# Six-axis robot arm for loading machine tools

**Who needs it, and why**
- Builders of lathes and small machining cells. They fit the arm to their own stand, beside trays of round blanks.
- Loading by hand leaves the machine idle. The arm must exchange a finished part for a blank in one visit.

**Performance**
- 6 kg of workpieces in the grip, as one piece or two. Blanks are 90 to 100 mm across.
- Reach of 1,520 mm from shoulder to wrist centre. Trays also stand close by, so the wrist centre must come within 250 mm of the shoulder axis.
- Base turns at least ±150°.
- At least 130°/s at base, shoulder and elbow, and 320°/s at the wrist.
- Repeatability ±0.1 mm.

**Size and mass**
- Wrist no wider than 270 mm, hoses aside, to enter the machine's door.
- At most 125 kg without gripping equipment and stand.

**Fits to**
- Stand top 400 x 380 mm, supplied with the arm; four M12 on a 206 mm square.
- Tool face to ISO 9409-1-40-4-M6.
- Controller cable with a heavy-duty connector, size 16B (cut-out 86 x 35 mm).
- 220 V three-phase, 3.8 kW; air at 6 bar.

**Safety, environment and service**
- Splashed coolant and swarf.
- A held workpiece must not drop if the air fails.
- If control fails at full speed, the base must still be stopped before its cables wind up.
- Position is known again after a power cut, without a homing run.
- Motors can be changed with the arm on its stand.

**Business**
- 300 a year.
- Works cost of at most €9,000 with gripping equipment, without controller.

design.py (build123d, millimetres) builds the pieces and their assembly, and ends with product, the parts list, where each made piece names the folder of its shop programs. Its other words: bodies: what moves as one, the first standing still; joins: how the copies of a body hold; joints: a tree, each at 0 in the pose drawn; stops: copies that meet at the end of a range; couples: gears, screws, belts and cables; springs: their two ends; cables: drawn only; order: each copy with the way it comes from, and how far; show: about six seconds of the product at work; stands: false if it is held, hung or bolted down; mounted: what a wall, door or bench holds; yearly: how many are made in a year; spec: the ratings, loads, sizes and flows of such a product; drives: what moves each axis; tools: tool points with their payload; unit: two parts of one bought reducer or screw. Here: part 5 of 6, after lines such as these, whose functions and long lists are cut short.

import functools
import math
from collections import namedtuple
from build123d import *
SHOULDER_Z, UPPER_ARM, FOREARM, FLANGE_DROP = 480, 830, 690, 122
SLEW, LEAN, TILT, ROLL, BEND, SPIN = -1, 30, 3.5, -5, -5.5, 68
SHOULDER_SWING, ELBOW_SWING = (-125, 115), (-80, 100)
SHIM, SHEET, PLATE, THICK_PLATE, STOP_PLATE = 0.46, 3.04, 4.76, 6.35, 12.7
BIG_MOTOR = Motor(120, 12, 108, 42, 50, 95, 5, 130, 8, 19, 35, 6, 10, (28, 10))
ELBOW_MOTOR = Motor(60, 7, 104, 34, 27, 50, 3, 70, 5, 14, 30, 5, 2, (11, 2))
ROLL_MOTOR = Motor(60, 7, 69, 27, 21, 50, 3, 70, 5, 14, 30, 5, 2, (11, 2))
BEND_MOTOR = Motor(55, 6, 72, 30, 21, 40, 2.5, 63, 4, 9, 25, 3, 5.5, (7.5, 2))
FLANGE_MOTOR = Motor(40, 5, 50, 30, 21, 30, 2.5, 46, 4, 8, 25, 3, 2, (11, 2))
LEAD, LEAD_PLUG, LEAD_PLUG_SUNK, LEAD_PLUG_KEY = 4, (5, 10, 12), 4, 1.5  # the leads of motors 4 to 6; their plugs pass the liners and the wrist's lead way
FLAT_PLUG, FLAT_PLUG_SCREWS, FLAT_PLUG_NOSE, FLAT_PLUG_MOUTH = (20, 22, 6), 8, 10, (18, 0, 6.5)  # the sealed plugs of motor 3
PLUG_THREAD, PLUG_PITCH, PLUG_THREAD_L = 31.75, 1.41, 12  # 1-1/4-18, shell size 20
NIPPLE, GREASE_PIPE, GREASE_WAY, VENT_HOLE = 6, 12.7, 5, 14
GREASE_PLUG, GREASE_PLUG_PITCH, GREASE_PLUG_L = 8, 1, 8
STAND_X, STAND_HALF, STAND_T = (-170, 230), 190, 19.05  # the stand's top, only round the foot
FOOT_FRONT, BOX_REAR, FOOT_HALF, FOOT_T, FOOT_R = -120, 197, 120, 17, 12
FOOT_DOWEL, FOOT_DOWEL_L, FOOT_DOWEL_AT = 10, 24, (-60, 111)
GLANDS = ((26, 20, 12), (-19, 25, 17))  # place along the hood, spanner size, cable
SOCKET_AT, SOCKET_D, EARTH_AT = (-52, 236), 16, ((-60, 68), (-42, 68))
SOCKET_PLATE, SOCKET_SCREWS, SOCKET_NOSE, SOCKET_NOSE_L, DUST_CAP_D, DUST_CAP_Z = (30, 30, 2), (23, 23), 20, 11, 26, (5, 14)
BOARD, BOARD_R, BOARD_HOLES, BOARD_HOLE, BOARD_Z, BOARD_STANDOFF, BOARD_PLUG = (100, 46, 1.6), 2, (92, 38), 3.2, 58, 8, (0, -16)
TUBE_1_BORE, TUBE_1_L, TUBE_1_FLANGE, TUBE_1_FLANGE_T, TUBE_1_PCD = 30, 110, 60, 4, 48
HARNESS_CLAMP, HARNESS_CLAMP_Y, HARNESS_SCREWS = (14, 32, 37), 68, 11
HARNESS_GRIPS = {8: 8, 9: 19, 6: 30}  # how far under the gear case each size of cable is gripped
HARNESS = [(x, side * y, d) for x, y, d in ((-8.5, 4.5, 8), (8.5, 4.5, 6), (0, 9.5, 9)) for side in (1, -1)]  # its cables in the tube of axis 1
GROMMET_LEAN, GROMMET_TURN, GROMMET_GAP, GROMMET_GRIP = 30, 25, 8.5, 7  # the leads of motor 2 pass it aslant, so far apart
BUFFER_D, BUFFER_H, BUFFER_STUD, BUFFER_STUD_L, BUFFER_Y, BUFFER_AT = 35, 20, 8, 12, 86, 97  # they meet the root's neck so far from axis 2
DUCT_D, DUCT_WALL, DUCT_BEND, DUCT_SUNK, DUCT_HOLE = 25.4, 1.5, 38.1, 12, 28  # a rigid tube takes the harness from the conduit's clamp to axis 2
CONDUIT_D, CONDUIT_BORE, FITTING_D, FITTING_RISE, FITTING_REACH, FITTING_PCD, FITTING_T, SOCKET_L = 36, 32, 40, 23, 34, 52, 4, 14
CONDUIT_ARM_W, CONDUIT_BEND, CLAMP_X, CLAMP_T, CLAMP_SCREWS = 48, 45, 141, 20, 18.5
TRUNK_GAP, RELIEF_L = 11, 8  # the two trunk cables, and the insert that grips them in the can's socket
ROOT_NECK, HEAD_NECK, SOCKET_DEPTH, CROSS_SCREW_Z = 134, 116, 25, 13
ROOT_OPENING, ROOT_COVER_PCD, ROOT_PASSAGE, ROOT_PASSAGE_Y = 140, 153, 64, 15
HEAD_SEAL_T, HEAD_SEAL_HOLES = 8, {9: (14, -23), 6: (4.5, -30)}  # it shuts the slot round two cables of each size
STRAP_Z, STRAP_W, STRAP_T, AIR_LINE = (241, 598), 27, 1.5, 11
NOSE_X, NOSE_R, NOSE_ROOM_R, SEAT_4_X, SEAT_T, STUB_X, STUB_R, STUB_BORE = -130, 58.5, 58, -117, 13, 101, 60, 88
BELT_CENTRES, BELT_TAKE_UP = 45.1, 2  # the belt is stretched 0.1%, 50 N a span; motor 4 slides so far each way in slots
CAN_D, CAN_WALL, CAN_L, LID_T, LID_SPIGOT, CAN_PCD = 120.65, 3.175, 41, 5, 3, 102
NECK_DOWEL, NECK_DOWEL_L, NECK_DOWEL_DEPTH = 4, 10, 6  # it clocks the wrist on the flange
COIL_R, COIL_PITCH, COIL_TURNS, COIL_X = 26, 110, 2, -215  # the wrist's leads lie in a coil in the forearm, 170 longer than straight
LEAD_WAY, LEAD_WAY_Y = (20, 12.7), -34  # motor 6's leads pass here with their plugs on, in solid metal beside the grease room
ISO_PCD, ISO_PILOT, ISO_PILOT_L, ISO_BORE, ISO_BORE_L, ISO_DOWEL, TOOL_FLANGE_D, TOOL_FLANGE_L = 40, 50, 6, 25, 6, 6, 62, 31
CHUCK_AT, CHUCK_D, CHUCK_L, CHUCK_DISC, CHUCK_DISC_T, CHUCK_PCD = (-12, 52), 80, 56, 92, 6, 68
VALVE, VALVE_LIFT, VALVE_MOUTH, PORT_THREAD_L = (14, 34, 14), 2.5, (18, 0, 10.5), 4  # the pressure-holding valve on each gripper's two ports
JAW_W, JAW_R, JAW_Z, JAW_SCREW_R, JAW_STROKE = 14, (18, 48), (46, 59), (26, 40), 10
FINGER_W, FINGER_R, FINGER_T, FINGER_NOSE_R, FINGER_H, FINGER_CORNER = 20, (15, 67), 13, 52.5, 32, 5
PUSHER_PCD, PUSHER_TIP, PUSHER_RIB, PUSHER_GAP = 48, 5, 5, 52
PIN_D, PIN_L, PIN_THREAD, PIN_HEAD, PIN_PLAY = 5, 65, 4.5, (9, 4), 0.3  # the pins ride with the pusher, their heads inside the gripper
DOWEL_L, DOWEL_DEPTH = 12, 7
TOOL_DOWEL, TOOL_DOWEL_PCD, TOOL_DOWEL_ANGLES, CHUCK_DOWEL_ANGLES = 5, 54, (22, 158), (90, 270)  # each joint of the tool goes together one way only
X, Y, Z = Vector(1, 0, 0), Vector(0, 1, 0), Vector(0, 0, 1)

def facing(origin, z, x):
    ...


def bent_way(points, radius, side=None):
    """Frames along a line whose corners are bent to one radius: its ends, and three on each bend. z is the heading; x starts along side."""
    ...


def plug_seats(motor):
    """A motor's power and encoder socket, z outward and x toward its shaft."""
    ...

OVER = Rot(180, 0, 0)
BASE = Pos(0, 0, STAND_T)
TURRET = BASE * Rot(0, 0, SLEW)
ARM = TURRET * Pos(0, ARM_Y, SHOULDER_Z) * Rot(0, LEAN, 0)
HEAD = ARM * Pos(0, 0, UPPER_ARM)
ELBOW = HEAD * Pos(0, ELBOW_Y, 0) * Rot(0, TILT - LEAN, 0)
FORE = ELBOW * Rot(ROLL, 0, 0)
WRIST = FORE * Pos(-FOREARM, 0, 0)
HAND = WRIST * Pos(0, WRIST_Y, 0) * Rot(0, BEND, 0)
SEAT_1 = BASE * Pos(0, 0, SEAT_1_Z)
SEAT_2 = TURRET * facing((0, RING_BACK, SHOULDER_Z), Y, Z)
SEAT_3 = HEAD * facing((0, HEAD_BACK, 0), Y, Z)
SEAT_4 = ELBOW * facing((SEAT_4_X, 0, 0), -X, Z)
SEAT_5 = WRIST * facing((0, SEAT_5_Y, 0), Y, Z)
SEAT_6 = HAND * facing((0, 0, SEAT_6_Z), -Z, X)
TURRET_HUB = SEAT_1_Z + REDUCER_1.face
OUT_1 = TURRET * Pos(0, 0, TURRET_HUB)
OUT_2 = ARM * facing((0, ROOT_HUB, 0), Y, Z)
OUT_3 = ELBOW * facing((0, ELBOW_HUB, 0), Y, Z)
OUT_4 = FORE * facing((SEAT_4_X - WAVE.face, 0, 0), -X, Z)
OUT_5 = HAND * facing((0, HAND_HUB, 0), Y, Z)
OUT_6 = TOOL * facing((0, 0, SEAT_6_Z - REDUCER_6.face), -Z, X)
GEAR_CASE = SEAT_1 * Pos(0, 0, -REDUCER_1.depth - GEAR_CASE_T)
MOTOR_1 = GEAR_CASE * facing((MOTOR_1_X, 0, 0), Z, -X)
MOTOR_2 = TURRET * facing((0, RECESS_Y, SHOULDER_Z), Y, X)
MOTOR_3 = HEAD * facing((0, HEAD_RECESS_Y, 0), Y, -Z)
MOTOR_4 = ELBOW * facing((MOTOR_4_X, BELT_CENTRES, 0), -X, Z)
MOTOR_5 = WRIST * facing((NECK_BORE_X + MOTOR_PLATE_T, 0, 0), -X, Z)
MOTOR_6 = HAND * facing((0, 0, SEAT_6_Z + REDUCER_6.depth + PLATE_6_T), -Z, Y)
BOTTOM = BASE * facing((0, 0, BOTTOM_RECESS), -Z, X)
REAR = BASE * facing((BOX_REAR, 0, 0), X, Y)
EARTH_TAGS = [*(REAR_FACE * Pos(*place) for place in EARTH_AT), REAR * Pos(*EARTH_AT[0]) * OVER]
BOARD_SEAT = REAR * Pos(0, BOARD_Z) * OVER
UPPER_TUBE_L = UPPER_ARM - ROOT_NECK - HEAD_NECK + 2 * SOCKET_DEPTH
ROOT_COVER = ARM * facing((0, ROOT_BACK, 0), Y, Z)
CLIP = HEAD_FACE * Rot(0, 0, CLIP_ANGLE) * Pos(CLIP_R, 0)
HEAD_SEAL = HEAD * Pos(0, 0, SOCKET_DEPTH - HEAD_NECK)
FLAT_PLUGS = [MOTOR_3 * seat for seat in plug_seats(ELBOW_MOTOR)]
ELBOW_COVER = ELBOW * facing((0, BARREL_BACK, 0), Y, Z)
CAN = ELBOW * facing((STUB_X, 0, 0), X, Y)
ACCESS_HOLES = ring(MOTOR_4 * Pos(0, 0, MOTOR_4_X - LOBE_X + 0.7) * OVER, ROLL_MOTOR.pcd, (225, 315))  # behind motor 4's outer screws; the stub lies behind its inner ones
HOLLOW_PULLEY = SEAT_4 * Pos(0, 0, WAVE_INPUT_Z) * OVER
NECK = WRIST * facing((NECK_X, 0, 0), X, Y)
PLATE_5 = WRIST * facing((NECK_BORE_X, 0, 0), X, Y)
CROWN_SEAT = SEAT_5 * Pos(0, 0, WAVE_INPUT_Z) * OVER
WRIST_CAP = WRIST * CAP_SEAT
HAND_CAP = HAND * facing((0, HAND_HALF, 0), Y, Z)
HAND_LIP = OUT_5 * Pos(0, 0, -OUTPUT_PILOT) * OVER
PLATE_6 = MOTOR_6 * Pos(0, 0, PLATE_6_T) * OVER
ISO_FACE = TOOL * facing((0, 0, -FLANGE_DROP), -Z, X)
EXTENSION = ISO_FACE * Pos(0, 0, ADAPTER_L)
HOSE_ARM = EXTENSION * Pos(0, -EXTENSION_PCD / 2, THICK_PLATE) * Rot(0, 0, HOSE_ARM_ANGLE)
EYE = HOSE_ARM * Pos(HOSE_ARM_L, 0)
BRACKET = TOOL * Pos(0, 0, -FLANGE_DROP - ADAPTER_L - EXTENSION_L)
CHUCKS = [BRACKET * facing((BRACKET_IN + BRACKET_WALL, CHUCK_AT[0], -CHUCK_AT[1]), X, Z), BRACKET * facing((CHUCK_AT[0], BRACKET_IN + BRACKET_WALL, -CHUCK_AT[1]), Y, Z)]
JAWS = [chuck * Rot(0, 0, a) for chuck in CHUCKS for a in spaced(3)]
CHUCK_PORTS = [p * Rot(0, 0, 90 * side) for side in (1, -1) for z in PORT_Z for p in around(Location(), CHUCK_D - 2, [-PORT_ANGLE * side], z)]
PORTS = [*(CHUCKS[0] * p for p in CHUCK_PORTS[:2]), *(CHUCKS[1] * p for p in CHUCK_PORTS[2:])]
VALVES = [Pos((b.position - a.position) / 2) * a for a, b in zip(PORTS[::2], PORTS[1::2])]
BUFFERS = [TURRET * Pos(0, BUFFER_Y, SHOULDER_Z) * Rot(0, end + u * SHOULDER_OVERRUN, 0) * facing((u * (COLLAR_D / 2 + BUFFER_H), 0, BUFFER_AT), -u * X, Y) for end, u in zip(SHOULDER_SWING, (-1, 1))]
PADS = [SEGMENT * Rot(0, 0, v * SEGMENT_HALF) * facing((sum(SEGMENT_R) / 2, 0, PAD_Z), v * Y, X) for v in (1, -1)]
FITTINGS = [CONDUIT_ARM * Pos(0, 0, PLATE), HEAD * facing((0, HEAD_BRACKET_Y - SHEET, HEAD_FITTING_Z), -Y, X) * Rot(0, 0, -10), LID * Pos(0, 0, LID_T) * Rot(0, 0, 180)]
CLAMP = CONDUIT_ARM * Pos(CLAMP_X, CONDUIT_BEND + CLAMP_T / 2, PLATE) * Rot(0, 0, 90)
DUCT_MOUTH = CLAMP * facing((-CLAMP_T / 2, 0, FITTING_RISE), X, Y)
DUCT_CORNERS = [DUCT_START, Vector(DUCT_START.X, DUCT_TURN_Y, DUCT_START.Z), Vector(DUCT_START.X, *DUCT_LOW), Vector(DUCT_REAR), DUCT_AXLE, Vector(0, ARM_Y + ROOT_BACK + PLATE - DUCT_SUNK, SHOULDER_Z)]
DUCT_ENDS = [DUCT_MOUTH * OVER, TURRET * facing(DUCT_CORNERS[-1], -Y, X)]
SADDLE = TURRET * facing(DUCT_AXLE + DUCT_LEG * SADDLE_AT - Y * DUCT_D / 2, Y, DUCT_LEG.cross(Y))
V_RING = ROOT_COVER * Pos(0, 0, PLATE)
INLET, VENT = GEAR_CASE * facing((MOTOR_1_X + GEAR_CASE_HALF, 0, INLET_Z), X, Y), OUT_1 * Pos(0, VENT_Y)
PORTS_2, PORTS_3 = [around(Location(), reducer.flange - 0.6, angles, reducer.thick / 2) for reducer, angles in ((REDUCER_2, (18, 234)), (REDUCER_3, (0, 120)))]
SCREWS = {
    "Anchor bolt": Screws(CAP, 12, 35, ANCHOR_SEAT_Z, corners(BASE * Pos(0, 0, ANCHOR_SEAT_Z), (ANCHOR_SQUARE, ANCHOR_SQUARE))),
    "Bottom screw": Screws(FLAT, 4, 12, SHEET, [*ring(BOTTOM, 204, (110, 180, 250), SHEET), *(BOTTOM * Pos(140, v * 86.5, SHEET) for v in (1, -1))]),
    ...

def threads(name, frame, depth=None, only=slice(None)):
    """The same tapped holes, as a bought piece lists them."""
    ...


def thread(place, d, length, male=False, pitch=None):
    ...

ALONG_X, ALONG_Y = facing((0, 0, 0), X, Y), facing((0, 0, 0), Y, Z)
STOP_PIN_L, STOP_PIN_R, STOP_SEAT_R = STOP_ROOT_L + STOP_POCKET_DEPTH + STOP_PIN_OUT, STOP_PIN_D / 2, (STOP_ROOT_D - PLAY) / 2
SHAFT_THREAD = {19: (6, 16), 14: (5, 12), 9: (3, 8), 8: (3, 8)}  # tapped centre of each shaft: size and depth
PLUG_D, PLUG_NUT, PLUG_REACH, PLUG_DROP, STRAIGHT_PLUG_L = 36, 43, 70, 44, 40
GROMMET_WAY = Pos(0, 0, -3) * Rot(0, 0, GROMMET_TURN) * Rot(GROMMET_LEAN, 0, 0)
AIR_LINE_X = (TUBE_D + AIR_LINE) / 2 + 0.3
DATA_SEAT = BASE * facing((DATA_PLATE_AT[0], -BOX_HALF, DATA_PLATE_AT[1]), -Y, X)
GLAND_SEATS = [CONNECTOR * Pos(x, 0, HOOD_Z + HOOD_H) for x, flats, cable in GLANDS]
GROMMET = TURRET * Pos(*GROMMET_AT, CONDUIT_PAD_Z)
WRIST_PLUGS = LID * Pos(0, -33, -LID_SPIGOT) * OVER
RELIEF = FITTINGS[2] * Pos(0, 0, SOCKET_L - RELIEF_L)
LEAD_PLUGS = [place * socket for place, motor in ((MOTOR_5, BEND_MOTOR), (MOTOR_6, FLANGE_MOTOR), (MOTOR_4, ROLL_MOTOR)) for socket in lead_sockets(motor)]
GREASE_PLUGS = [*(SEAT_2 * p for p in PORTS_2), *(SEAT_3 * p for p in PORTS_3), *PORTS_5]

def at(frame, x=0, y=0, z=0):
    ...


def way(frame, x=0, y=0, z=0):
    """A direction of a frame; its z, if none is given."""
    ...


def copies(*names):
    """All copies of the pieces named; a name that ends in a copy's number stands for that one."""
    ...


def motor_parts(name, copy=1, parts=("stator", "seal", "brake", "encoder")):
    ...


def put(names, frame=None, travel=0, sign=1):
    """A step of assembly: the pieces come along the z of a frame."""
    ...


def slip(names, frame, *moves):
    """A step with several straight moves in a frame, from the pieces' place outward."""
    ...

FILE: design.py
def drive_in(name, only=slice(None), singly=False):
    """The steps that drive a pattern's screws: those that point the same way go in together, unless they stand round a tube."""
    pattern, steps = SCREWS[name], {}
    for copy, place in list(zip(copies(name), pattern.places))[only]:
        steps.setdefault(copy if singly else tuple(round(v, 3) + 0 for v in way(place)), put([copy], place, pattern.length + 1) | {"put": []})["put"].append(copy)
    return list(steps.values())


def group(name, steps, frame, travel, sign=1):
    return [{"group": name, "steps": steps}, put("@" + name, frame, travel, sign)]


def whole_motor(name, copy=1):
    return motor_parts(name, copy, ("stator", "seal", "rotor", "brake", "encoder"))


WHITE, BLACK, BRIGHT, DARK_STEEL = "white paint", "black paint", "aluminium", "blackened steel"
CAST, ALLOY, SHEET_ALLOY, STEEL = "aluminium A356", "aluminium 6061-T6", "aluminium 5052-H32", "mild steel S235"
MADE = {
    "Stand pad": (STEEL, "#efe4d3 paint"), "Base": ("cast iron", WHITE), "Bottom cover": (STEEL, WHITE), "Rear plate": (STEEL, WHITE), "Data plate": ("stainless steel 304", "stainless steel"), "Battery board": ("FR4", "green plastic"),
    "Gear case": (ALLOY, BRIGHT), "Pinion": ("case-hardening steel 16MnCr5", "steel"), "Cable tube": ("steel C45", "steel"), "Stop pin": ("alloy steel 42CrMo4", DARK_STEEL), "Valve bracket": (STEEL, WHITE),
    "Loop arm": (STEEL, BLACK), "Shoulder duct": (STEEL, WHITE), "Head seal": ("rubber NBR", "black rubber"), "Stop segment": (STEEL, DARK_STEEL), "Crown shim": ("stainless steel 304", "stainless steel"),
    "Turret": (CAST, WHITE), "Conduit arm": (STEEL, BLACK), "Arm root": (CAST, WHITE), "Root cover": (SHEET_ALLOY, WHITE), "Upper tube": (ALLOY, WHITE), "Upper ring": (SHEET_ALLOY, WHITE),
    "Arm head": (CAST, WHITE), "Head bracket": (STEEL, WHITE), "Elbow housing": (CAST, WHITE), "Elbow cover": (SHEET_ALLOY, WHITE), "Rear can": (ALLOY, WHITE), "Can lid": (ALLOY, WHITE),
    "Motor bracket": (STEEL, "zinc steel"), "Nut plate": (STEEL, "zinc steel"), "Motor pulley": (ALLOY, BRIGHT), "Hollow pulley": (ALLOY, BRIGHT), "Forearm collar": (ALLOY, WHITE), "Long liner": ("acetal (POM)", "white plastic"),
    "Forearm tube": (ALLOY, WHITE), "Forearm ring": (SHEET_ALLOY, WHITE), "Wrist flange": (ALLOY, WHITE), "Wrist housing": (CAST, WHITE), "Wrist cap": (ALLOY, WHITE), "Motor 5 plate": (ALLOY, BRIGHT),
    "Hand housing": (CAST, WHITE), "Short liner": ("acetal (POM)", "white plastic"), "Motor 6 plate": (ALLOY, BRIGHT), "Tool flange": ("steel C45", WHITE), "Tool adapter": (ALLOY, BLACK),
    "Hose arm": (STEEL, "zinc steel"), "Extension flange": (STEEL, BLACK), "Extension tube": (STEEL, BLACK), "Gripper bracket": (ALLOY, BRIGHT), "Finger": ("steel C45", DARK_STEEL), "Pusher": (STEEL, DARK_STEEL), "Pusher spring": ("spring steel", "steel"),
}


def bought(name, grams, finish="steel", material="steel", threads=()):
    return {"bought": name, "grams": grams, "finish": finish, "material": material} | ({"threads": list(threads)} if threads else {})


def o_ring(size, grams):
    return bought(f"O-ring {size}, NBR 70", grams, "black rubber", "rubber NBR")


def plug_threads(ports):
    return [thread(port, GREASE_PLUG, GREASE_PLUG_L + 1, pitch=GREASE_PLUG_PITCH) for port in ports]


def servo(piece, motor, name, brake, grams):
    """A servo motor's stator, rotor, brake, encoder and oil seal, with the weight of each."""
    centre = [thread(Pos(0, 0, motor.shaft_l), *SHAFT_THREAD[motor.shaft])]
    power, signal = [[thread(seat * OVER, PLUG_THREAD, PLUG_THREAD_L, True, PLUG_PITCH)] * (motor is BIG_MOTOR) + threads("Flat plug screw", MOTOR_3, only=slice(2 * k, 2 * k + 2)) * (motor is ELBOW_MOTOR)
                     for k, seat in enumerate(plug_seats(motor))]
    looks = {"stator": (BLACK, BRIGHT, power), "rotor": ("steel", "steel", centre), "brake": (BLACK, "steel"), "encoder": ("black plastic", BRIGHT, signal), "seal": ("black rubber", "rubber NBR")}
    return {f"{piece} {part}": bought(f"AC servo motor 220 V {name}, 24 V brake of {brake} N m, absolute encoder, oil seal, thermal protector", weight, *look) for (part, look), weight in zip(looks.items(), grams)}


REDUCERS = ("cycloidal reducer, hollow, size 40, 36.57 to 1, 412 N m, main bearing 1850 N m, with centre gear", "cycloidal reducer, size 80, 171 to 1, 784 N m, with input gear",
            "cycloidal reducer, size 25, 164 to 1, 245 N m, with input gear",
            "hollow strain wave reducer with crossed roller bearing for 258 N m, size 25, 80 to 1, 63 N m", "strain wave reducer, cased unit 17, 50 to 1, 16 N m")
CONNECTOR_NAME, CHUCK_NAME = "heavy-duty connector size 16B, 72 poles, 250 V 10 A, two latches", f"three-jaw gripper air cylinder, spring-closed, stroke {JAW_STROKE} a jaw, 320 N a jaw at 6 bar and 120 N without air, with three guides for a pusher"
SOCKET_NAME, VALVE_NAME = "round flanged panel socket, 8 poles, 24 V 3 A, with dust cap", "double pilot-operated check valve for air, 10 bar, with two hollow screws M5 and push-in fittings for tube 4"
BEARING_NAME, GREY, OLIVE = "thin section bearing 50 x 65 x 7, radial, 6.1 kN", "#8d9394 paint", "#45442a paint"
NUT_THREAD = [thread(OVER, PLUG_THREAD, PLUG_THREAD_L + 2, pitch=PLUG_PITCH)]
BOUGHT = {
    **servo("Main motor", BIG_MOTOR, "1.5 kW, 4.8 N m, 3000 rpm, 4500 at most", 8, (4100, 1500, 1200, 300, 9)),
    **servo("Motor 3", ELBOW_MOTOR, "600 W, 1.9 N m, 3000 rpm, 6000 at most", 1.7, (1250, 400, 400, 80, 6)),
    **servo("Motor 4", ROLL_MOTOR, "400 W, 1.27 N m, 3000 rpm, 6000 at most", 1.3, (850, 300, 350, 70, 6)),
    **servo("Motor 5", BEND_MOTOR, "270 W, 0.85 N m, 3000 rpm, 6000 at most", 1.1, (720, 240, 290, 60, 2)),
    **servo("Motor 6", FLANGE_MOTOR, "100 W, 0.32 N m, 3000 rpm, 6000 at most", 0.32, (320, 100, 190, 40, 2)),
    "Straight plug": bought("round military plug, size 20, insert 20-18, 9 poles, straight, 250 V 23 A", 70, OLIVE, BRIGHT, NUT_THREAD),
    "Angled plug": bought("round military plug, size 20, insert 20-18, 9 poles, angled, 250 V 23 A", 110, OLIVE, BRIGHT, NUT_THREAD),
    "Straight encoder plug": bought("round military plug, size 20, insert 20-29, 17 poles, straight, 250 V 13 A", 70, OLIVE, BRIGHT, NUT_THREAD),
    "Angled encoder plug": bought("round military plug, size 20, insert 20-29, 17 poles, angled, 250 V 13 A", 110, OLIVE, BRIGHT, NUT_THREAD),
    "Reducer 1 case": bought(REDUCERS[0], 6500, DARK_STEEL, threads=threads("Gear case screw", SEAT_1)),
    "Reducer 1 output": bought(REDUCERS[0], 4200, threads=threads("Turret screw", OUT_1) + threads("Turret front screw", OUT_1) + threads("Cable tube screw", OUT_1) + [thread(OUT_1.inverse() * VENT, NIPPLE, 8)]),
    "Centre gear": bought(REDUCERS[0], 1400),
    "Reducer 2 case": bought(REDUCERS[1], 4900, DARK_STEEL, threads=threads("Reducer 2 screw", SEAT_2) + threads("Reducer 2 small screw", SEAT_2) + plug_threads(PORTS_2)),
    "Reducer 2 output": bought(REDUCERS[1], 4400, threads=threads("Root screw", OUT_2)),
    "Input gear 2": bought(REDUCERS[1], 210),
    "Reducer 3 case": bought(REDUCERS[2], 2400, DARK_STEEL, threads=threads("Reducer 3 screw", SEAT_3) + plug_threads(PORTS_3)),
    "Reducer 3 output": bought(REDUCERS[2], 2300, threads=threads("Elbow screw", OUT_3)),
    "Input gear 3": bought(REDUCERS[2], 90),
    "Wrist reducer case": bought(REDUCERS[3], 1535),
    "Wrist reducer output": bought(REDUCERS[3], 450, threads=threads("Collar screw", OUT_4, 10)),
    "Wrist reducer shaft": bought(REDUCERS[3], 95, threads=threads("Crown screw", SEAT_5, 5.5)),
    "Reducer 6 case": bought(REDUCERS[4], 650, WHITE, threads=threads("Plate 6 screw", SEAT_6)),
    "Reducer 6 output": bought(REDUCERS[4], 220, threads=threads("Tool flange screw", OUT_6, 9)),
    "Wave generator": bought(REDUCERS[4], 70),
    "Bevel pinion": bought("spiral bevel gear, module 1.25, 30 teeth, hardened and lapped, bore 9 with keyway", 90),
    "Crown gear": bought("spiral bevel gear, module 1.25, 36 teeth, hardened and lapped, bore 21", 65),
    "Bevel shim": bought("shim washer DIN 988, 4 x 8, 0.1 to 1 thick", 0.2),
    "Belt": bought("timing belt HTD 5M 210, 9 wide", 8, "black rubber", "rubber"),
    "Bearing inner ring": bought(BEARING_NAME, 20), "Bearing outer ring": bought(BEARING_NAME, 32),
    "Large seal": bought("rotary shaft seal 35 x 52 x 7, type A, nbr", 18, "black rubber", "rubber NBR"),
    "Small seal": bought("rotary shaft seal 25 x 40 x 7, type A, nbr", 12, "black rubber", "rubber NBR"),
    "Liner seal": bought("rotary shaft seal 19 x 27 x 6, type A, nbr", 4, "black rubber", "rubber NBR"),
    "Upper O-ring": o_ring("114 x 2", 1.4), "Forearm O-ring": o_ring("88 x 2", 1.1), "Reducer O-ring": o_ring("56 x 2", 0.7), "Gear case O-ring": o_ring("135 x 2", 1.7),
    "Motor O-ring": o_ring("95 x 2", 1.2), "Tube O-ring": o_ring("32 x 1.5", 0.2), "Cap O-ring": o_ring("80 x 2", 1),
    "Gear room O-ring": o_ring("46 x 2", 0.6), "Reducer 5 O-ring": o_ring("86 x 2", 1.1), "Hand O-ring": o_ring("34 x 2", 0.4), "Reducer 6 O-ring": o_ring("54 x 2", 0.7),
    "Stop pad": bought("polyurethane buffer 14 x 13 with a steel sleeve, for M5", 4, "black plastic", "steel"),
    "Buffer": bought("polyurethane buffer 35 x 20, 90 Shore A, on a steel plate with stud M8", 45, "black plastic", "steel", [thread(Location(), BUFFER_STUD, BUFFER_STUD_L, male=True)]),
    "Standoff": bought("hexagon standoff M3 x 8, male and female", 2, "brass", "brass", [thread(Location(), 3, 3, male=True), thread(Pos(0, 0, BOARD_STANDOFF), 3, 6)]),
    "Connector housing": bought(CONNECTOR_NAME, 260, GREY, BRIGHT), "Connector seal": bought(CONNECTOR_NAME, 10, "black plastic", "PA6"), "Connector hood": bought(CONNECTOR_NAME, 330, GREY, BRIGHT),
    "Latch": bought(CONNECTOR_NAME, 25, "zinc steel"), "Latch grip": bought(CONNECTOR_NAME, 8, "#1c2240 plastic", "PA6"),
    "Signal gland": bought(CONNECTOR_NAME, 30, "nickel", "brass"), "Power gland": bought(CONNECTOR_NAME, 45, "nickel", "brass"),
    "Signal socket": bought(SOCKET_NAME, 25, "black plastic", "brass", [thread(Pos(0, 0, SOCKET_NOSE_L), SOCKET_NOSE, SOCKET_NOSE_L - SOCKET_PLATE[2], True, 1)]),
    "Dust cap": bought(SOCKET_NAME, 4, "black plastic", "PA6", [thread(Pos(0, 0, SOCKET_NOSE_L), SOCKET_NOSE, SOCKET_NOSE_L - DUST_CAP_Z[0], pitch=1)]),
    "Earth tag": bought("ring terminal M5, 2.5 mm2", 1, "tin", "copper"),
    "Earth nut": {"bought": "ISO4032 M5"}, "Lock nut": {"bought": "ISO10511 M4"},
    "Wrist plugs": bought("keyed plug and socket, 36 poles, 250 V 5 A", 25, "black plastic", "PA6"),
    "Lead plug": bought("keyed latching plug, 6 poles, 250 V 5 A", 2, "black plastic", "PA6"),
    "Flat plug": bought("keyed motor plug, sealed to IP67, 6 poles, 250 V 12 A, for two screws M3", 12, "black plastic", "PA6"),
    "Encoder plug": bought("latching plug, keyed for an encoder, 6 poles, 250 V 5 A", 2, "black plastic", "PA6"),
    "Flat encoder plug": bought("motor plug, keyed for an encoder, sealed to IP67, 6 poles, 250 V 12 A, for two screws M3", 12, "black plastic", "PA6"),
    "Conduit elbow": bought("flanged swivel elbow for corrugated conduit 36, sealed", 35, "black plastic", "PA6"),
    "Conduit socket": bought("flanged socket for corrugated conduit 36", 15, "black plastic", "PA6"),
    "Cable relief": bought("slit sealing insert 32, for two cables of 9", 6, "black rubber", "rubber NBR"),
    "Grease nipple": bought("grease nipple M6, cone head, on an extension 12.7 x 60", 45, "zinc steel", threads=[thread(Location(), NIPPLE, 6, male=True)]),
    "Grease vent": bought("grease relief valve M6, opens at 0.1 bar, on an extension 12.7 x 22", 20, "zinc steel", threads=[thread(Location(), NIPPLE, 6, male=True)]),
    "Grease plug": bought("screw plug DIN 906 M8 x 1", 2, "zinc steel", threads=[thread(Location(), GREASE_PLUG, GREASE_PLUG_L, True, GREASE_PLUG_PITCH)]),
    "Access plug": bought("screw plug DIN 906 M8 x 1", 2, WHITE, threads=[thread(Location(), GREASE_PLUG, GREASE_PLUG_L, True, GREASE_PLUG_PITCH)]),
    "Fixed conduit": bought("corrugated conduit 36, PA12", 20, "black plastic", "PA12"),
    "Conduit clamp": bought("conduit clip for corrugated conduit 36", 28, "black plastic", "PA6", threads("Clamp screw", CLAMP, 12.5)),
    "Duct sleeve": bought("rubber sleeve for tube 25, 30 outside, 20 long", 5, "black rubber", "rubber NBR"),
    "Duct bush": bought("push-in end bush for steel tube 25", 1, "black plastic", "PA6"),
    "Saddle": bought("two-hole saddle clamp for tube 25", 17, "zinc steel"),
    "V-ring": bought("V-ring seal VA-25, NBR", 2, "black rubber", "rubber NBR"),
    "Harness clamp": bought("split cable clamp for three cables, 6 to 9", 18, "black plastic", "PA6"),
    "Cable clip": bought("P-clip for a cable of 9, 10 wide, for M4", 4, "zinc steel"),
    "Grommet": bought("slit sealing grommet for a 25 hole, for two cables of 8", 5, "black rubber", "rubber NBR"),
    "Hose grommet": bought("rubber grommet for a 15 hole, bore 12", 1, "black rubber", "rubber"),
    "Strap": bought("hook-and-loop strap 27 x 450", 9, "black fabric", "fabric"),
    "Foot dowel": {"bought": f"ISO2338 {FOOT_DOWEL}x{FOOT_DOWEL_L}"},
    "Dowel": {"bought": f"ISO2338 {ISO_DOWEL}x{DOWEL_L}"},
    "Neck dowel": {"bought": f"ISO2338 {NECK_DOWEL}x{NECK_DOWEL_L}"},
    "Tool dowel": {"bought": f"ISO2338 {TOOL_DOWEL}x{DOWEL_L}"},
    "Chuck": bought(CHUCK_NAME, 780, BRIGHT, BRIGHT, [thread(p, 5, 7) for p in CHUCK_PORTS]),
    "Jaw": bought(CHUCK_NAME, 42, threads=[thread(Pos(r, 0, JAW_Z[1]), 5, 9) for r in JAW_SCREW_R]),
    "Guide pin": bought(f"shoulder screw {PIN_D} x {PIN_L}, M4", 12, threads=[thread(Location(), 4, PIN_THREAD, male=True)]),
    "Holding valve": bought(VALVE_NAME, 22, BRIGHT, BRIGHT), "Hollow screw": bought(VALVE_NAME, 3, "nickel", "brass", [thread(Location(), 5, PORT_THREAD_L, male=True)]),
}
PAINTED_SCREWS = ("Rear screw", "Post screw", "Segment screw", "Turret front screw", "Reducer 2 screw", "Reducer 2 small screw", "Root cover screw", "Root cross screw", "Root ring screw", "Head cross screw", "Head ring screw", "Reducer 3 screw", "Elbow cover screw",
                  "Can screw", "Forearm cross screw", "Forearm ring screw", "Neck screw", "Wrist cap screw", "Hand cap screw", "Reducer 6 screw")
BRIGHT_SCREWS = ("Connector screw", "Earth screw", "Bonding screw", "Board screw", "Hose arm screw", "Motor 2 screw", "Motor 3 screw", "Extension screw", "Bracket screw", "Finger screw",
                 "Clamp screw", "Clip screw", "Socket screw", "Saddle screw", "Flat plug screw")

# Axis: the link it stands on, the link it moves, a frame on it, its range about the pose, then rated and peak N m and degrees a second.
# A rating is the least of the reducer's, the drive's limit, and the motor's torque through a cycloidal stage at 80% or a strain wave stage at 70%.
# The bearing of reducer 4 carries the forearm, and bears 258 N m. Stretched out and laden, it gets 253 from axis 3 at the drive's current limit, and 235 from its brake (279 N m).
AXES = {
    "axis 1": ("base", "turret", OUT_1, (-170 - SLEW, 170 - SLEW), 265, 660, 148),
    "axis 2": ("turret", "upper arm", OUT_2, [end - LEAN for end in SHOULDER_SWING], 655, 1390, 150),
    "axis 3": ("upper arm", "elbow", OUT_3, [end + LEAN - TILT for end in ELBOW_SWING], 245, 300, 170),
    "axis 4": ("elbow", "forearm", OUT_4, (-180 + ROLL, 180 + ROLL), 63, 137, 450),
    "axis 5": ("forearm", "hand", OUT_5, (-40 - BEND, 220 - BEND), 55, 137, 375),
    "axis 6": ("hand", "flange", OUT_6, (-360 + SPIN, 360 + SPIN), 11, 33, 550),
}
MOTORS = (("Main motor", 1), ("Main motor", 2), ("Motor 3", 1), ("Motor 4", 1), ("Motor 5", 1), ("Motor 6", 1))
SHAFTS = {"rotor 1": ("base", MOTOR_1), "centre gear": ("base", SEAT_1), "rotor 2": ("turret", MOTOR_2), "rotor 3": ("upper arm", MOTOR_3), "rotor 4": ("elbow", MOTOR_4),
          "wave shaft 4": ("elbow", SEAT_4), "rotor 5": ("forearm", MOTOR_5), "wave shaft 5": ("forearm", SEAT_5), "rotor 6": ("hand", MOTOR_6)}
JAW_NAMES = [f"jaw {k + 1}" for k in range(len(JAWS))]
PUSHER_STROKE = CHUCK_L + PUSHER_GAP - JAW_Z[1] - FINGER_T


def jaws_at(value, chuck):
    return {name: value for name in JAW_NAMES[3 * chuck:3 * chuck + 3]}


BODIES = {
    "base": copies("Base"),
    "rotor 1": copies("Main motor rotor-1", "Pinion", "Pinion screw"),
    "centre gear": copies("Centre gear", "Bearing inner ring"),
    "turret": copies("Turret", "Reducer 1 output", "Cable tube", "Tube O-ring", "Cable tube screw", "Reducer O-ring-1", "Turret screw", "Turret front screw", "Buffer", "Grease vent", "Grease plug-1", "Grease plug-2", "Grommet", "Conduit arm", "Conduit arm screw", "Conduit elbow-1",
                     "Turret fitting screw", "Fixed conduit", "Conduit clamp", "Clamp screw", "Loop arm", "Loop arm screw", "Shoulder duct", "Duct sleeve", "Duct bush", "V-ring", "Saddle", "Saddle screw",
                     "Reducer 2 case", "Reducer 2 screw", "Reducer 2 small screw", "Large seal-2", *motor_parts("Main motor", 2), "Motor 2 screw", "Angled plug", "Angled encoder plug"),
    "rotor 2": copies("Main motor rotor-2", "Input gear 2", "Input 2 screw"),
    "upper arm": copies("Arm root", "Reducer 2 output", "Reducer O-ring-2", "Reducer O-ring-3", "Lock nut", "Root screw", "Root cover", "Root cover screw", "Upper tube", "Blanking screw", "Upper O-ring", "Upper ring", "Strap", "Root cross screw",
                        "Root ring screw", "Head cross screw", "Head ring screw", "Arm head", "Head seal", "Head bracket", "Head bracket screw", "Conduit elbow-2", "Head fitting screw", "Small seal", "Reducer 3 case", "Reducer 3 screw",
                        *motor_parts("Motor 3"), "Motor 3 screw", "Flat plug", "Flat encoder plug", "Flat plug screw", "Grease plug-3", "Grease plug-4", "Stop segment", "Segment screw", "Stop pad", "Pad screw", "Cable clip", "Clip screw"),
    "rotor 3": copies("Motor 3 rotor", "Input gear 3", "Input 3 screw"),
    "elbow": copies("Elbow housing", "Reducer 3 output", "Reducer O-ring-4", "Elbow screw", "Elbow cover", "Elbow cover screw", "Rear can", "Can lid", "Can screw", "Conduit socket", "Lid fitting screw", "Wrist plugs", "Wrist plug screw",
                    "Cable relief", "Motor bracket", "Nut plate", "Motor bracket screw", *motor_parts("Motor 4"), "Motor 4 screw", "Lead plug-3", "Encoder plug-3", "Access plug", "Belt", "Wrist reducer case-1", "Reducer 4 screw"),
    "rotor 4": copies("Motor 4 rotor", "Motor pulley", "Motor pulley screw"),
    "wave shaft 4": copies("Wrist reducer shaft-1", "Hollow pulley", "Hollow pulley screw"),
    "forearm": copies("Forearm tube", "Wrist reducer output-1", "Forearm collar", "Collar screw", "Long liner", "Forearm cross screw", "Forearm O-ring", "Forearm ring", "Forearm ring screw", "Wrist flange", "Neck dowel", "Neck screw",
                      "Wrist housing", "Wrist cap-1", "Cap O-ring-1", "Wrist cap screw", "Motor 5 plate", "Plate 5 screw", *motor_parts("Motor 5"), "Motor 5 screw", "Wrist reducer case-2", "Reducer 5 screw",
                      "Liner seal", "Gear room O-ring", "Reducer 5 O-ring", "Grease plug-5", "Grease plug-6", "Lead plug-1", "Encoder plug-1"),
    "rotor 5": copies("Motor 5 rotor", "Bevel pinion", "Bevel shim", "Bevel screw"),
    "wave shaft 5": copies("Wrist reducer shaft-2", "Crown gear", "Crown shim", "Crown screw"),
    "hand": copies("Hand housing", "Wrist reducer output-2", "Hand screw", "Short liner", "Wrist cap-2", "Cap O-ring-2", "Hand cap screw", "Motor 6 plate", "Plate 6 screw", *motor_parts("Motor 6"), "Motor 6 screw", "Reducer 6 case", "Reducer 6 screw",
                   "Hand O-ring-1", "Hand O-ring-2", "Reducer 6 O-ring", "Lead plug-2", "Encoder plug-2"),
    "rotor 6": copies("Motor 6 rotor", "Wave generator", "Generator screw"),
    "flange": copies("Tool flange", "Reducer 6 output", "Tool flange screw", "Dowel", "Tool dowel", "Tool adapter", "Adapter screw", "Hose arm", "Hose grommet-1", "Hose arm screw", "Extension flange", "Extension tube", "Extension screw", "Gripper bracket", "Bracket screw",
                     "Chuck", "Chuck screw", "Pusher spring", "Holding valve", "Hollow screw"),
    **{name: [f"Jaw-{k + 1}", f"Finger-{k + 1}", f"Finger screw-{2 * k + 1}", f"Finger screw-{2 * k + 2}"] for k, name in enumerate(JAW_NAMES)},
    **{f"pusher {k}": [f"Pusher-{k}", *copies("Guide pin")[3 * k - 3:3 * k]] for k in (1, 2)},
}


def plug(*numbers):
    return [put(f"Grease plug-{n}", GREASE_PLUGS[n - 1], 15) for n in numbers]


def gripper_steps(k):
    """One gripper, built on the bench: dowels in its back, fingers on its jaws, the pusher's pins from behind, the valve on its ports; then it goes onto the bracket."""
    three = range(3 * k + 1, 3 * k + 4)
    bench = [put([f"Chuck-{k + 1}", *(f"Jaw-{n}" for n in three)]), put([f"Tool dowel-{2 * k + n}" for n in (5, 6)], CHUCKS[k], 10, -1),
             put([f"Finger-{n}" for n in three], CHUCKS[k], 20), *drive_in("Finger screw", slice(6 * k, 6 * k + 6)),
             put([f"Pusher spring-{n}" for n in three], CHUCKS[k], 20), put(f"Pusher-{k + 1}", CHUCKS[k], 20), put([f"Guide pin-{n}" for n in three], CHUCKS[k], CHUCK_L + PIN_L, -1),
             put(f"Holding valve-{k + 1}", VALVES[k], 10), put([f"Hollow screw-{2 * k + n}" for n in (1, 2)], VALVES[k], 25)]
    return [*group(f"gripper {k + 1}", bench, CHUCKS[k], 20), *drive_in("Chuck screw", slice(3 * k, 3 * k + 3))]


SLIDING = copies(*whole_motor("Motor 4"), "Motor 4 screw", "Nut plate", "Motor pulley", "Motor pulley screw")
ORDER = [
    put("Base"), put("Data plate", DATA_SEAT, 10), put("Stop pin", BASE, STOP_PIN_L), *drive_in("Post screw"),
    # Axis 1: the reducer from above, with the bearing pressed on; its gear case and then its motor from below, with a key 300 long
    *group("reducer 1", [put(["Reducer 1 case", "Reducer 1 output", "Centre gear"]), put(["Bearing inner ring", "Bearing outer ring"], BASE, 10, -1)], BASE, 110), *drive_in("Reducer 1 screw"),
    *group("gear case", [put("Gear case"), put("Harness clamp", BASE, 10, -1), *drive_in("Harness clamp screw"), put("Large seal-1", BASE, 45), put("Gear case O-ring", BASE, 10)], BASE, 270, -1), *drive_in("Gear case screw"),
    *group("motor 1", [put(whole_motor("Main motor")), put("Pinion", MOTOR_1, 40), *drive_in("Pinion screw"), put("Motor O-ring", MOTOR_1, 45), put(["Straight plug", "Straight encoder plug"], MOTOR_1 * plug_seats(BIG_MOTOR)[0], 20)], BASE, 270, -1),
    *drive_in("Motor 1 screw"), put("Grease nipple", INLET, 70), *group("cable tube", [put("Cable tube"), put("Tube O-ring", BASE, TUBE_1_L, -1)], BASE, 120), *drive_in("Cable tube screw"),
    *group("rear plate", [put("Rear plate"), put("Standoff", BOARD_SEAT, 10), put("Battery board", BOARD_SEAT, 10), *drive_in("Board screw"), put(["Signal socket", "Dust cap"], REAR, 15), *drive_in("Socket screw"),
                          put(["Connector housing", "Connector seal"], REAR, 20), *drive_in("Connector screw"), put(["Earth tag-1", "Earth tag-2"], REAR, 10), *drive_in("Earth screw"), *drive_in("Bonding screw"),
                          put("Earth tag-3", REAR, 15, -1), put("Earth nut", REAR, 15, -1), put("Hose grommet-2", REAR, 10), put("Valve bracket", REAR, 10), *drive_in("Valve bracket screw")], REAR, 40),
    *drive_in("Rear screw"), put(["Connector hood", "Latch", "Latch grip", "Signal gland", "Power gland"], REAR, 40),  # the latches are hinged on the housing and swung shut
    put("Bottom cover", BOTTOM, 10), *drive_in("Bottom screw"),
    *group("pad", [put("Stand pad"), put("Foot dowel", BASE, 20)], BASE, 25, -1), *drive_in("Anchor bolt"),
    # Turret and axis 2
    put("Turret", BASE, 20), *drive_in("Turret screw"), *drive_in("Turret front screw", singly=True),
    put(["Grease vent", "Grommet", "Conduit arm"], BASE, 35), *drive_in("Conduit arm screw"), *(put(f"Buffer-{k + 1}", seat, 15) for k, seat in enumerate(BUFFERS)),
    put("Loop arm", BASE, 10), *drive_in("Loop arm screw"),
    put(["Large seal-2", "Reducer O-ring-1"], SEAT_2, 30), *group("reducer 2", [put(["Reducer 2 case", "Reducer 2 output"]), *plug(1, 2)], SEAT_2, 25), *drive_in("Reducer 2 screw"), *drive_in("Reducer 2 small screw"),
    put("Conduit elbow-1", BASE, 10), *drive_in("Turret fitting screw"), put("Fixed conduit", BASE, 50), put("Conduit clamp", CLAMP * ALONG_X, 30), *drive_in("Clamp screw"),
    *group("motor 2", [put(whole_motor("Main motor", 2)), put("Input gear 2", MOTOR_2, 35), *drive_in("Input 2 screw")], MOTOR_2, 70, -1), *drive_in("Motor 2 screw"),
    put(["Angled plug", "Angled encoder plug"], MOTOR_2 * plug_seats(BIG_MOTOR)[0], 20),
    # Upper arm and axis 3
    *group("root", [put("Arm root"), put("Reducer O-ring-2", OUT_2, 45, -1)], OUT_2, 25), *drive_in("Root screw"),
    put("Root cover", ROOT_COVER, 10), *drive_in("Root cover screw"),
    *group("duct", [put("Shoulder duct"), put("Duct sleeve", DUCT_MOUTH, 25, -1), put("V-ring", V_RING, 25, -1), put("Duct bush", DUCT_ENDS[0], 12)], SADDLE, 30),
    put("Saddle", SADDLE, 30), *drive_in("Saddle screw"),
    put("Upper tube", ARM, 30), *drive_in("Root cross screw"), put("Upper O-ring-1", ARM, UPPER_TUBE_L), put("Upper ring-1", ARM, UPPER_TUBE_L), *drive_in("Root ring screw"),
    put("Upper ring-2", ARM, 40), put("Upper O-ring-2", ARM, 35), put("Arm head", ARM, 30), *drive_in("Head cross screw"), *drive_in("Head ring screw", singly=True), put("Strap") | {"in_place": "wound"},
    *drive_in("Blanking screw"), slip("Head seal", HEAD, Z * 15, -Y * 70),
    put(["Small seal", "Reducer O-ring-3"], SEAT_3, 25), *group("reducer 3", [put(["Reducer 3 case", "Reducer 3 output"]), *plug(3, 4)], SEAT_3, 20), *drive_in("Reducer 3 screw"),
    *group("stop 3", [put("Stop segment"), *(put(f"Stop pad-{k + 1}", seat, 10) for k, seat in enumerate(PADS)), *drive_in("Pad screw")], SEAT_3, 25), *drive_in("Segment screw"),
    put("Cable clip", CLIP, 15), *drive_in("Clip screw"),
    *group("motor 3", [put(whole_motor("Motor 3")), put("Input gear 3", MOTOR_3, 30), *drive_in("Input 3 screw")], MOTOR_3, 55, -1), *drive_in("Motor 3 screw"),
    put(["Flat plug", "Flat encoder plug"], FLAT_PLUGS[0], 10), *drive_in("Flat plug screw"),
    *group("head fitting", [put("Head bracket"), put("Conduit elbow-2", FITTINGS[1], 10), *drive_in("Head fitting screw"), put("Lock nut", FITTINGS[1], 10, -1)], HEAD, 20), *drive_in("Head bracket screw"),
    # Elbow and axis 4
    *group("elbow", [put("Elbow housing"), put("Reducer O-ring-4", OUT_3, 25, -1)], OUT_3, 25), *drive_in("Elbow screw"),
    *group("drive 4", [put("Motor bracket"), put(whole_motor("Motor 4"), MOTOR_4, 35, -1), put("Nut plate", MOTOR_4, 35), *drive_in("Motor 4 screw"),
                       put("Motor pulley", MOTOR_4, 25), *drive_in("Motor pulley screw"), put("Belt", MOTOR_4, 15)], ELBOW_COVER, 85), *drive_in("Motor bracket screw"),
    # Motor 4 stands at the near end of its slots while the hollow pulley enters the slack belt. It is then pulled out, and its screws are tightened from behind
    {"group": "reducer 4", "steps": [put(["Wrist reducer case-1", "Wrist reducer output-1", "Wrist reducer shaft-1"]), put("Hollow pulley", HOLLOW_PULLEY, 10), *drive_in("Hollow pulley screw")]},
    put("@reducer 4", SEAT_4, 80) | {"aside": dict.fromkeys(SLIDING, [BELT_TAKE_UP * v for v in way(ELBOW, y=-1)])}, *drive_in("Reducer 4 screw"),
    put("Access plug", ACCESS_HOLES[0], 15), slip("Lead plug-3", ELBOW, X * 5, Y * 50), slip("Encoder plug-3", ELBOW, -Y * 20, X * 60),
    # Forearm, wrist and axis 5
    put("Forearm collar", OUT_4, 20), *drive_in("Collar screw"), put("Long liner", OUT_4, 115),
    *group("forearm tube", [put("Forearm tube"), put("Wrist flange", NECK, 30, -1), put("Forearm ring", NECK, 35), put("Forearm O-ring", NECK, 30)], OUT_4, 30), *drive_in("Forearm cross screw"), *drive_in("Forearm ring screw", singly=True),
    {"group": "drive 5", "steps": [put("Motor 5 plate"), put("Gear room O-ring-2", PLATE_5, 10), put(whole_motor("Motor 5"), MOTOR_5, 30, -1), *drive_in("Motor 5 screw"),
                                   put("Bevel shim", MOTOR_5, 10), put("Bevel pinion", MOTOR_5, 25), *drive_in("Bevel screw")]},

    {"group": "reducer 5", "steps": [put(["Wrist reducer case-2", "Wrist reducer output-2", "Wrist reducer shaft-2"]), put("Crown shim", CROWN_SEAT, 10), put("Crown gear", CROWN_SEAT, 10), *drive_in("Crown screw")]},
    *group("wrist", [put("Wrist housing"), put(["Liner seal", "Reducer 5 O-ring"], SEAT_5, 80), put(["Gear room O-ring-1", "Neck dowel"], NECK, 20), put("@drive 5", NECK, 50), *drive_in("Plate 5 screw"),
                     put("@reducer 5", SEAT_5, 60), *drive_in("Reducer 5 screw"), *plug(5, 6), put(["Lead plug-1", "Encoder plug-1"], NECK, 10)], NECK, 135, -1), *drive_in("Neck screw", singly=True),
    # Hand and axis 6
    *group("hand", [put("Hand housing"), put("Hand O-ring-1", HAND_LIP, 15)], OUT_5, 15), *drive_in("Hand screw"), put("Short liner", OUT_5, 190),
    {"group": "motor 6", "steps": [put("Motor 6 plate"), put("Hand O-ring-2", PLATE_6, 10), put(whole_motor("Motor 6"), MOTOR_6, 30, -1), *drive_in("Motor 6 screw"), put("Wave generator", MOTOR_6, 25), *drive_in("Generator screw")]},
    *group("drive 6", [put(["Reducer 6 case", "Reducer 6 output"]), put("Reducer 6 O-ring", PLATE_6, 10), put("@motor 6", MOTOR_6, 25, -1), *drive_in("Plate 6 screw")], SEAT_6, 135), *drive_in("Reducer 6 screw"),
    slip("Lead plug-2", HAND, X * 5, Y * 35), slip("Encoder plug-2", HAND, -X * 5, Z * -4 + Y * 10, Y * 35),
    put("Tool flange", OUT_6, 15), *drive_in("Tool flange screw"),
    # The harness is laid from the motors toward the base: the crimped contacts at its bare ends click into the wrist plugs and the base's connector last.
    # Then the covers close; those without an O-ring lie on liquid gasket, which is not drawn
    put("Cap O-ring-1", WRIST_CAP, 10), put("Wrist cap-1", WRIST_CAP, 10), *drive_in("Wrist cap screw"), put("Cap O-ring-2", HAND_CAP, 10), put("Wrist cap-2", HAND_CAP, 10), *drive_in("Hand cap screw"),
    put("Elbow cover", ELBOW_COVER, 10), *drive_in("Elbow cover screw"), put("Rear can", CAN, 10),
    *group("lid", [put("Can lid"), put("Wrist plugs", WRIST_PLUGS, 10), *drive_in("Wrist plug screw")], CAN, 45), *drive_in("Can screw"), put("Conduit socket", CAN, 10), *drive_in("Lid fitting screw"), put("Cable relief", CAN, 15),
    # Gripper
    *group("adapter", [put("Tool adapter"), put("Dowel", ISO_FACE, 15, -1)], ISO_FACE, 10), *drive_in("Adapter screw"), put(copies("Tool dowel")[:2], EXTENSION, 10),
    *group("extension", [put("Extension tube"), put("Extension flange-1", EXTENSION, 10, -1), put("Extension flange-2", BRACKET, 10, -1)], EXTENSION, 10), *drive_in("Extension screw"),
    *group("hose arm", [put("Hose arm"), put("Hose grommet-1", EYE, 10)], HOSE_ARM, 10), *drive_in("Hose arm screw"),
    *group("bracket", [put("Gripper bracket"), put(copies("Tool dowel")[2:4], BRACKET, 10)], BRACKET, 10, -1),
    *drive_in("Bracket screw", singly=True), *gripper_steps(0), *gripper_steps(1),
]


def spot(body, frame, point, heading, side=None):
    """A station of a cable's way: a frame whose z is the heading, and whose x lies across the bundle."""
    return body, frame * (facing(point, heading, side) if side else Plane(origin=point, z_dir=heading).location)


def strand(route, u=0, v=0):
    """One cable of a bundle, so far aside from the middle of its route."""
    return [[body, at(place, u, v), way(place)] for body, place in route]


def station(body, frame, point, heading):
    return strand([spot(body, frame, point, heading)])


def laid(body, frame, points, radius):
    return strand([(body, frame * place) for place in bent_way(points, radius)])


def cable(d, *stretches, finish="black rubber"):
    return {"d": d, "finish": finish, "through": [point for stretch in stretches for point in stretch]}


def through_elbow(body, fitting):
    return [spot(body, fitting, (0, 0, FITTING_RISE - FITTING_REACH + 2), Z, Y), spot(body, fitting, (FITTING_REACH, 0, FITTING_RISE), X, Y)]


def round_motor_1(side, z):
    """From the connector's insert into a loop that hangs beside motor 1: its slack lets the rear plate come off for the battery."""
    (x, y, low), r = SLACK_AT, min(SLACK_TOP - z, 63)
    return [((INSERT_X, side * 6, z), -X), ((160, side * 38, z - 6), (-0.25, side, -0.4)), ((x + r, side * y, low), -Z), ((x, side * y, low - r), -X), ((x - r, side * y, low), Z)]


def up_axis_1(side, place):
    """Round the motor and through the clamp; then down in a free loop and up the cable tube, so that the twist of axis 1 spreads over half a metre."""
    x, y, d = HARNESS[2 * place + (side < 0)]
    grip, (outer_y, inner_x, inner_y, low) = (BASE.inverse() * GEAR_CASE).position.Z - HARNESS_GRIPS[d], FREE_LOOPS[d]
    r, half = grip - TURN_Z, HARNESS_CLAMP[0] / 2
    outer, inner = Vector(-half - r, side * outer_y), Vector(inner_x, side * inner_y)
    rise = Z * (low + (inner - outer).length / 2)
    route = [*round_motor_1(side, SLACK_TOP - SLACK_AT[0] + TURN_X + r), ((TURN_X + r, side * SLACK_AT[1], TURN_Z), Z), *(((u, side * HARNESS_CLAMP_Y, grip), -X) for u in (TURN_X, -half)),
             (outer + Z * TURN_Z, -Z), (outer + rise, -Z), ((outer + inner) / 2 + Z * low, inner - outer), (inner + rise, Z), (inner + Z * 135, Z), ((x, y, 206), Z)]
    return [*(point for p in route for point in station("base", BASE, *p)), *station("turret", TURRET, (x, y, TURRET_HUB - 8), Z)]


def to_motor_1(d, seat, side, z, way_there):
    """Along the bottom cover, under the free loops."""
    end = (BASE.inverse() * MOTOR_1 * seat * Pos(0, 0, STRAIGHT_PLUG_L)).position
    return cable(d, *(station("base", BASE, *p) for p in [*round_motor_1(side, z)[:-1], *way_there, (end, X)]))


def to_motor_2(seat, side, way_there):
    """Up through the grommet, down in a loop in front of the turret, and up to its plug."""
    end = (TURRET.inverse() * MOTOR_2 * seat * Pos(0, -PLUG_DROP, PLUG_REACH)).position
    grommet = strand([("turret", GROMMET * GROMMET_WAY * Pos(0, 0, u * GROMMET_GRIP)) for u in (-1, 1)], side * GROMMET_GAP / 2)
    channel = [((side * 4.3 - 7.4, side * 2.9 - 23, 340), (-0.1, -1, 0.2)), ((side * 4 - 24, side * 2 - 56, 335.5), (-1.2, -1, 0.2))]
    return cable(HARNESS[0][2], up_axis_1(side, 0), *(station("turret", TURRET, *p) for p in channel), grommet, *(station("turret", TURRET, *p) for p in way_there),
                 station("turret", TURRET, (85, side * 4 - 155, 340), (1, 0, 0.3)), station("turret", TURRET, end, Z))


INSERT_X, SLACK_AT, SLACK_TOP = BOX_REAR + PLATE - 14, (95, 70, 85), 193
TURN_X, TURN_Z = 13, 151
FREE_LOOPS = {8: (46, -8, 30, 84), 9: (62, 4, 42, 72), 6: (70, 14, 30, 58)}  # by cable: y of the outer leg, x and y of the inner leg, and the lowest z
# Through the fixed conduit and the duct the harness stands still on the turret; it leaves the duct on axis 2, and twists along the upper arm
TO_HEAD = [spot("turret", TURRET, (10, -42, 341), (0.3, -1, 0.15), X), *through_elbow("turret", FITTINGS[0]), spot("turret", FITTINGS[0], (CLAMP_X - CONDUIT_BEND, 0, FITTING_RISE), X, Y),
           *(("turret", TURRET * place) for place in bent_way(DUCT_CORNERS, DUCT_BEND, -X)),
           spot("upper arm", ARM, (0, ROOT_PASSAGE_Y + 2, 55), Z, -Y), spot("upper arm", ARM, (0, ROOT_PASSAGE_Y, ROOT_NECK + 60), Z, X - Y), spot("upper arm", ARM, (0, 0, UPPER_ARM / 2), Z, X)]
# The elbow's conduit is 580 long, so that it reaches round the arm when that is stretched. It hangs free, though its points ride on the links
ELBOW_LOOP = [through_elbow("upper arm", FITTINGS[1])[1], spot("upper arm", HEAD, (86, -132, 55), (0.05, -1, 0), Z), spot("upper arm", HEAD, (137, -208, 66), (1, 0, 0.3), Z),
              spot("upper arm", HEAD, (188, -145, 84), Y, Z), spot("elbow", ELBOW, (210, -55, 0), Y, Z),
              spot("elbow", FITTINGS[2], (0, 0, SOCKET_L), -Z, -Y)]


def through_head_seal(d, side):
    x, y = HEAD_SEAL_HOLES[d]
    return [point for z in (0, HEAD_SEAL_T) for point in station("upper arm", HEAD_SEAL, (side * x, y, z), Z)]


def trunk(side):
    """Power or encoder cores of motors 4 to 6: up the arm, round motor 3, and through the elbow's conduit to the plugs in the can."""
    d, round_motor = HARNESS[4][2], [((19, -18, -64.5), (0.65, 0.65, 1)), ((35.6, -11, -50.8), (0.82, 0, 0.57)), ((58, -12, -21), (0.34, 0, 0.94)), ((60, -13, 16), (-0.25, -0.1, 1)), ((38, -17, 49), (-0.9, 0, 0.45))]
    return cable(d, up_axis_1(side, 2), strand(TO_HEAD, side * 4.6, -2.5), through_head_seal(d, side), *(station("upper arm", HEAD, (side * x, y, z), (side * dx, dy, dz)) for (x, y, z), (dx, dy, dz) in round_motor),
                 strand([through_elbow("upper arm", FITTINGS[1])[0], *ELBOW_LOOP, spot("elbow", RELIEF, (0, 0, -2), -Z, -Y)], side * TRUNK_GAP / 2),
                 station("elbow", ELBOW, (100, side * 6, 26), -X), station("elbow", ELBOW, (70, side * 7, -2), -Z), station("elbow", ELBOW, (PLUGS_X, side * 8, -31), X))


def to_motor_3(k, side, way_there):
    d = HARNESS[2][2]
    return cable(d, up_axis_1(side, 1), strand(TO_HEAD, side * 3.1, 5), through_head_seal(d, side), *(station("upper arm", HEAD, *p) for p in way_there), station("upper arm", FLAT_PLUGS[k], FLAT_PLUG_MOUTH, -X))


def to_wrist(y, u, v, turn):
    """From the plugs in the can, past motor 4 and through the liner of axis 4; then a loose coil, whose slack lets the wrist come off and be unplugged."""
    coil = [spot("forearm", FORE * Rot(turn + 90 * k, 0, 0), (COIL_X - k * COIL_PITCH / 4, COIL_R, 0), (-COIL_PITCH, 0, 2 * math.pi * COIL_R)) for k in range(4 * COIL_TURNS + 1)]
    return [*station("elbow", ELBOW, (PLUGS_X, y, -37), -X), *station("elbow", ELBOW, (25, u - 4, v - 16), (-1, 0, 0.5)), *station("elbow", ELBOW, (-35, u - 1.5, v), -X), *station("forearm", FORE, (-150, u, v), -X), *strand(coil)]


def to_motor_4(k, y, x):
    """Up beside the motor at x and y, and over it into its plug."""
    end = (ELBOW.inverse() * LEAD_PLUGS[k] * Pos(0, 0, LEAD_PLUG[2] - LEAD_PLUG_SUNK)).position
    over = [(x, y, end.Z), (x, end.Y, end.Z)] if x > end.X else [(end.X, y, end.Z)]
    return cable(LEAD, laid("elbow", ELBOW, [(PLUGS_X, y, -37), (x, y, -37), *over, end], 3.5 * LEAD))


def lead_end(body, k):
    return station(body, LEAD_PLUGS[k], (0, 0, LEAD_PLUG[2] - LEAD_PLUG_SUNK), -Z)


def to_motor_5(k, y, u, z):
    return cable(LEAD, to_wrist(y, u, 2.5, 25 + 30 * k), station("forearm", WRIST, (215, 0, z), -X), lead_end("forearm", k))


def to_motor_6(k, side, y, way_there):
    """Past motor 5, outside the gears' bulkhead, through the liner of axis 5, and round motor 6."""
    z = side * 2.5
    knuckle = [((215, LEAD_WAY_Y, z), -X), ((15, LEAD_WAY_Y, z), -X), ((0, -18, z), Y)]
    return cable(LEAD, to_wrist(y, z, -2.5, 130 + 15 * side), *(station("forearm", WRIST, *p) for p in knuckle), station("hand", HAND, (0, -38, z), Y), *(station("hand", HAND, *p) for p in way_there), lead_end("hand", k))


def air_tube(port):
    return cable(4, station("flange", EYE, SPLIT, SPLIT_WAY), station("flange", port, VALVE_MOUTH, -X))


PLUGS_X = STUB_X + CAN_L - LID_SPIGOT - 34
SPLIT, SPLIT_WAY = (-29, -8, 99), (-0.3, -0.1, 1)
# Supply, from the controller's cabinet through the base's connector:
#   drives 1 to 6, 220 V three-phase: 8.5, 8.5, 3.6, 2.6, 1.8 and 1.0 A rated, three times that at peak
#   brakes, 24 V, 3.3 A in all, each from its own relay; the stop circuit cuts drives and brakes together
#   encoders, 5 V, 0.9 A in all, each on its drive's serial input; 3.6 V from the battery board keeps their turns
#   a valve on each gripper shuts the air in if a tube or the supply fails: the jaws then still hold 192 N at a friction of 0.2, and a stop at 1 g asks 135
# Fuses, mains filter and earth leakage switch are in the cabinet. The phases of motors 1 and 2 take two of the connector's pins each.
# Earth goes from the connector to the stud on the rear plate, and by a core of each power cable to each motor, which earths its link.
# Motors 1 to 3 each have a power cable, with the brake's pair, and an encoder cable. Motors 4 to 6 share two trunks as far as the can. Each lead has a keyed plug at its motor.
CABLES = [
    *(cable(d, station("base", seat, (0, 0, 27), Z), station("base", BASE, (x, 0, d / 2 - STAND_T), (0.1, 0, -1))) for seat, (_, _, d), x in zip(GLAND_SEATS, GLANDS, (490, 462))),
    to_motor_1(8, plug_seats(BIG_MOTOR)[0], 1, 130, [((-20, 58, 22), (-1, -0.4, 0)), ((-74, 8, 90), (0, -0.3, 1))]),
    to_motor_1(7, plug_seats(BIG_MOTOR)[1], -1, 112, [((-20, -60, 24), (-1, 0.1, 0.1)), ((-54, -28, 32), (0, 1, 0.1))]),
    to_motor_2(plug_seats(BIG_MOTOR)[0], 1, [((-11, -120, 388), (0.55, -1, -0.25)), ((35, -148, 348), (1, 0, -0.9))]),
    to_motor_2(plug_seats(BIG_MOTOR)[1], -1, [((-19, -125, 388), (0.45, -1, -0.3)), ((30, -156, 338), (1, -0.35, -0.6))]),
    to_motor_3(0, 1, []), to_motor_3(1, -1, [((-15, -72, -38.5), -Y), ((-15, -104, -38.5), -Y), ((-7.5, -121.2, -38.5), (1, -0.95, 0))]),
    trunk(1), trunk(-1),
    to_motor_4(4, 12, 53), to_motor_4(5, 7.5, 56),
    to_motor_5(0, 2.5, 2.5, 33), to_motor_5(1, -2.5, -2.5, 26),
    to_motor_6(2, -1, -7.5, [((15, -24, -6), (1, 0, -0.2)), ((30, -8, -10), Y), ((30, 12, -14), (0, 1, -0.1))]),
    to_motor_6(3, 1, -12, [((-15, -24, 8), (-1, 0, 0.4)), ((-29, -10, 18), (0, 1, 0.5)), ((-29, 4, 26), (0.1, 1, 0.5))]),
    cable(3, station("base", BOARD_SEAT, (*BOARD_PLUG, BOARD_STANDOFF + BOARD[2] + 7), Z), station("base", BASE, (165, 0, 88), Z), station("base", BASE, (INSERT_X, 0, 102), X)),
    cable(3, station("base", EARTH_TAGS[2], (0, -16, 2), -Y), station("base", BASE, (176, -38, 98), Y), station("base", BASE, (INSERT_X, -12, 101), X), finish="#8fb82a plastic"),
    cable(5, station("base", REAR, (*SOCKET_AT, -10), -Z), station("base", BASE, (162, -30, 205), (0, 0.6, -1)), station("base", BASE, (INSERT_X, 0, 173), X)),
    cable(CONDUIT_D, strand(ELBOW_LOOP), finish="black plastic"),
    # Only the two straps and the hose arm hold the air line; between them it hangs free, though its points ride on the links
    cable(AIR_LINE, station("base", BASE, (545, -60, AIR_LINE / 2 - STAND_T), (-0.4, 0, 1)), station("base", BASE, (350, -60, 200), (-1, 0, 1.1)), station("turret", TURRET, (204, -33, 400), (-0.4, 0.6, 1)),
          station("turret", TURRET, (160, 90, 425), (-0.3, 1, -0.1)), station("upper arm", ARM, (75, 105, 0), (-1, 0.1, 0.7)), station("upper arm", ARM, (50, 66, 130), (0.25, -0.55, 1)),
          *(station("upper arm", ARM, (AIR_LINE_X, 0, z), Z) for z in (STRAP_Z[0] - STRAP_W / 2, STRAP_Z[1] + STRAP_W)),
          station("upper arm", HEAD, (92, 0, -70), (0.2, 0, 1)), station("upper arm", HEAD, (96, 5, 10), (0.2, 0.1, 1)), station("elbow", ELBOW, (140, -85, -10), (1, 0.9, -0.3)), station("elbow", ELBOW, (188, 0, -45), Y), station("elbow", ELBOW, (100, 92, -30), (-1, 0, 0.2)),
          station("elbow", ELBOW, (-70, 92, 10), (-1, -0.1, 0.5)), station("forearm", FORE, (-235, 64, 102), -X), station("forearm", FORE, (-410, 58, 5), (-1, 0, -0.25)), station("forearm", WRIST, (130, 110, -5), (-0.7, 0.7, 0)),
          station("hand", HAND, (0, 93, 5), -X), station("hand", HAND, (-80, 28, -55), (-0.25, -0.3, -1)), *(station("flange", EYE, (0, 0, z), Z) for z in (-5, PLATE + 5)), station("flange", EYE, SPLIT, SPLIT_WAY)),
    *(air_tube(port) for port in PORTS),
]

product = {
    "name": "Six-axis loading robot",
    "yearly": 300,
    "pieces": {
        **{name: {"folder": name.lower().replace(" ", "_"), "material": material, "finish": finish} for name, (material, finish) in MADE.items()},
        **BOUGHT,
        **{name: {"bought": f"{s.standard} M{s.d}x{s.length}", "finish": WHITE if name in PAINTED_SCREWS else "zinc steel" if name in BRIGHT_SCREWS else DARK_STEEL} for name, s in SCREWS.items()},
    },
    "bodies": BODIES,
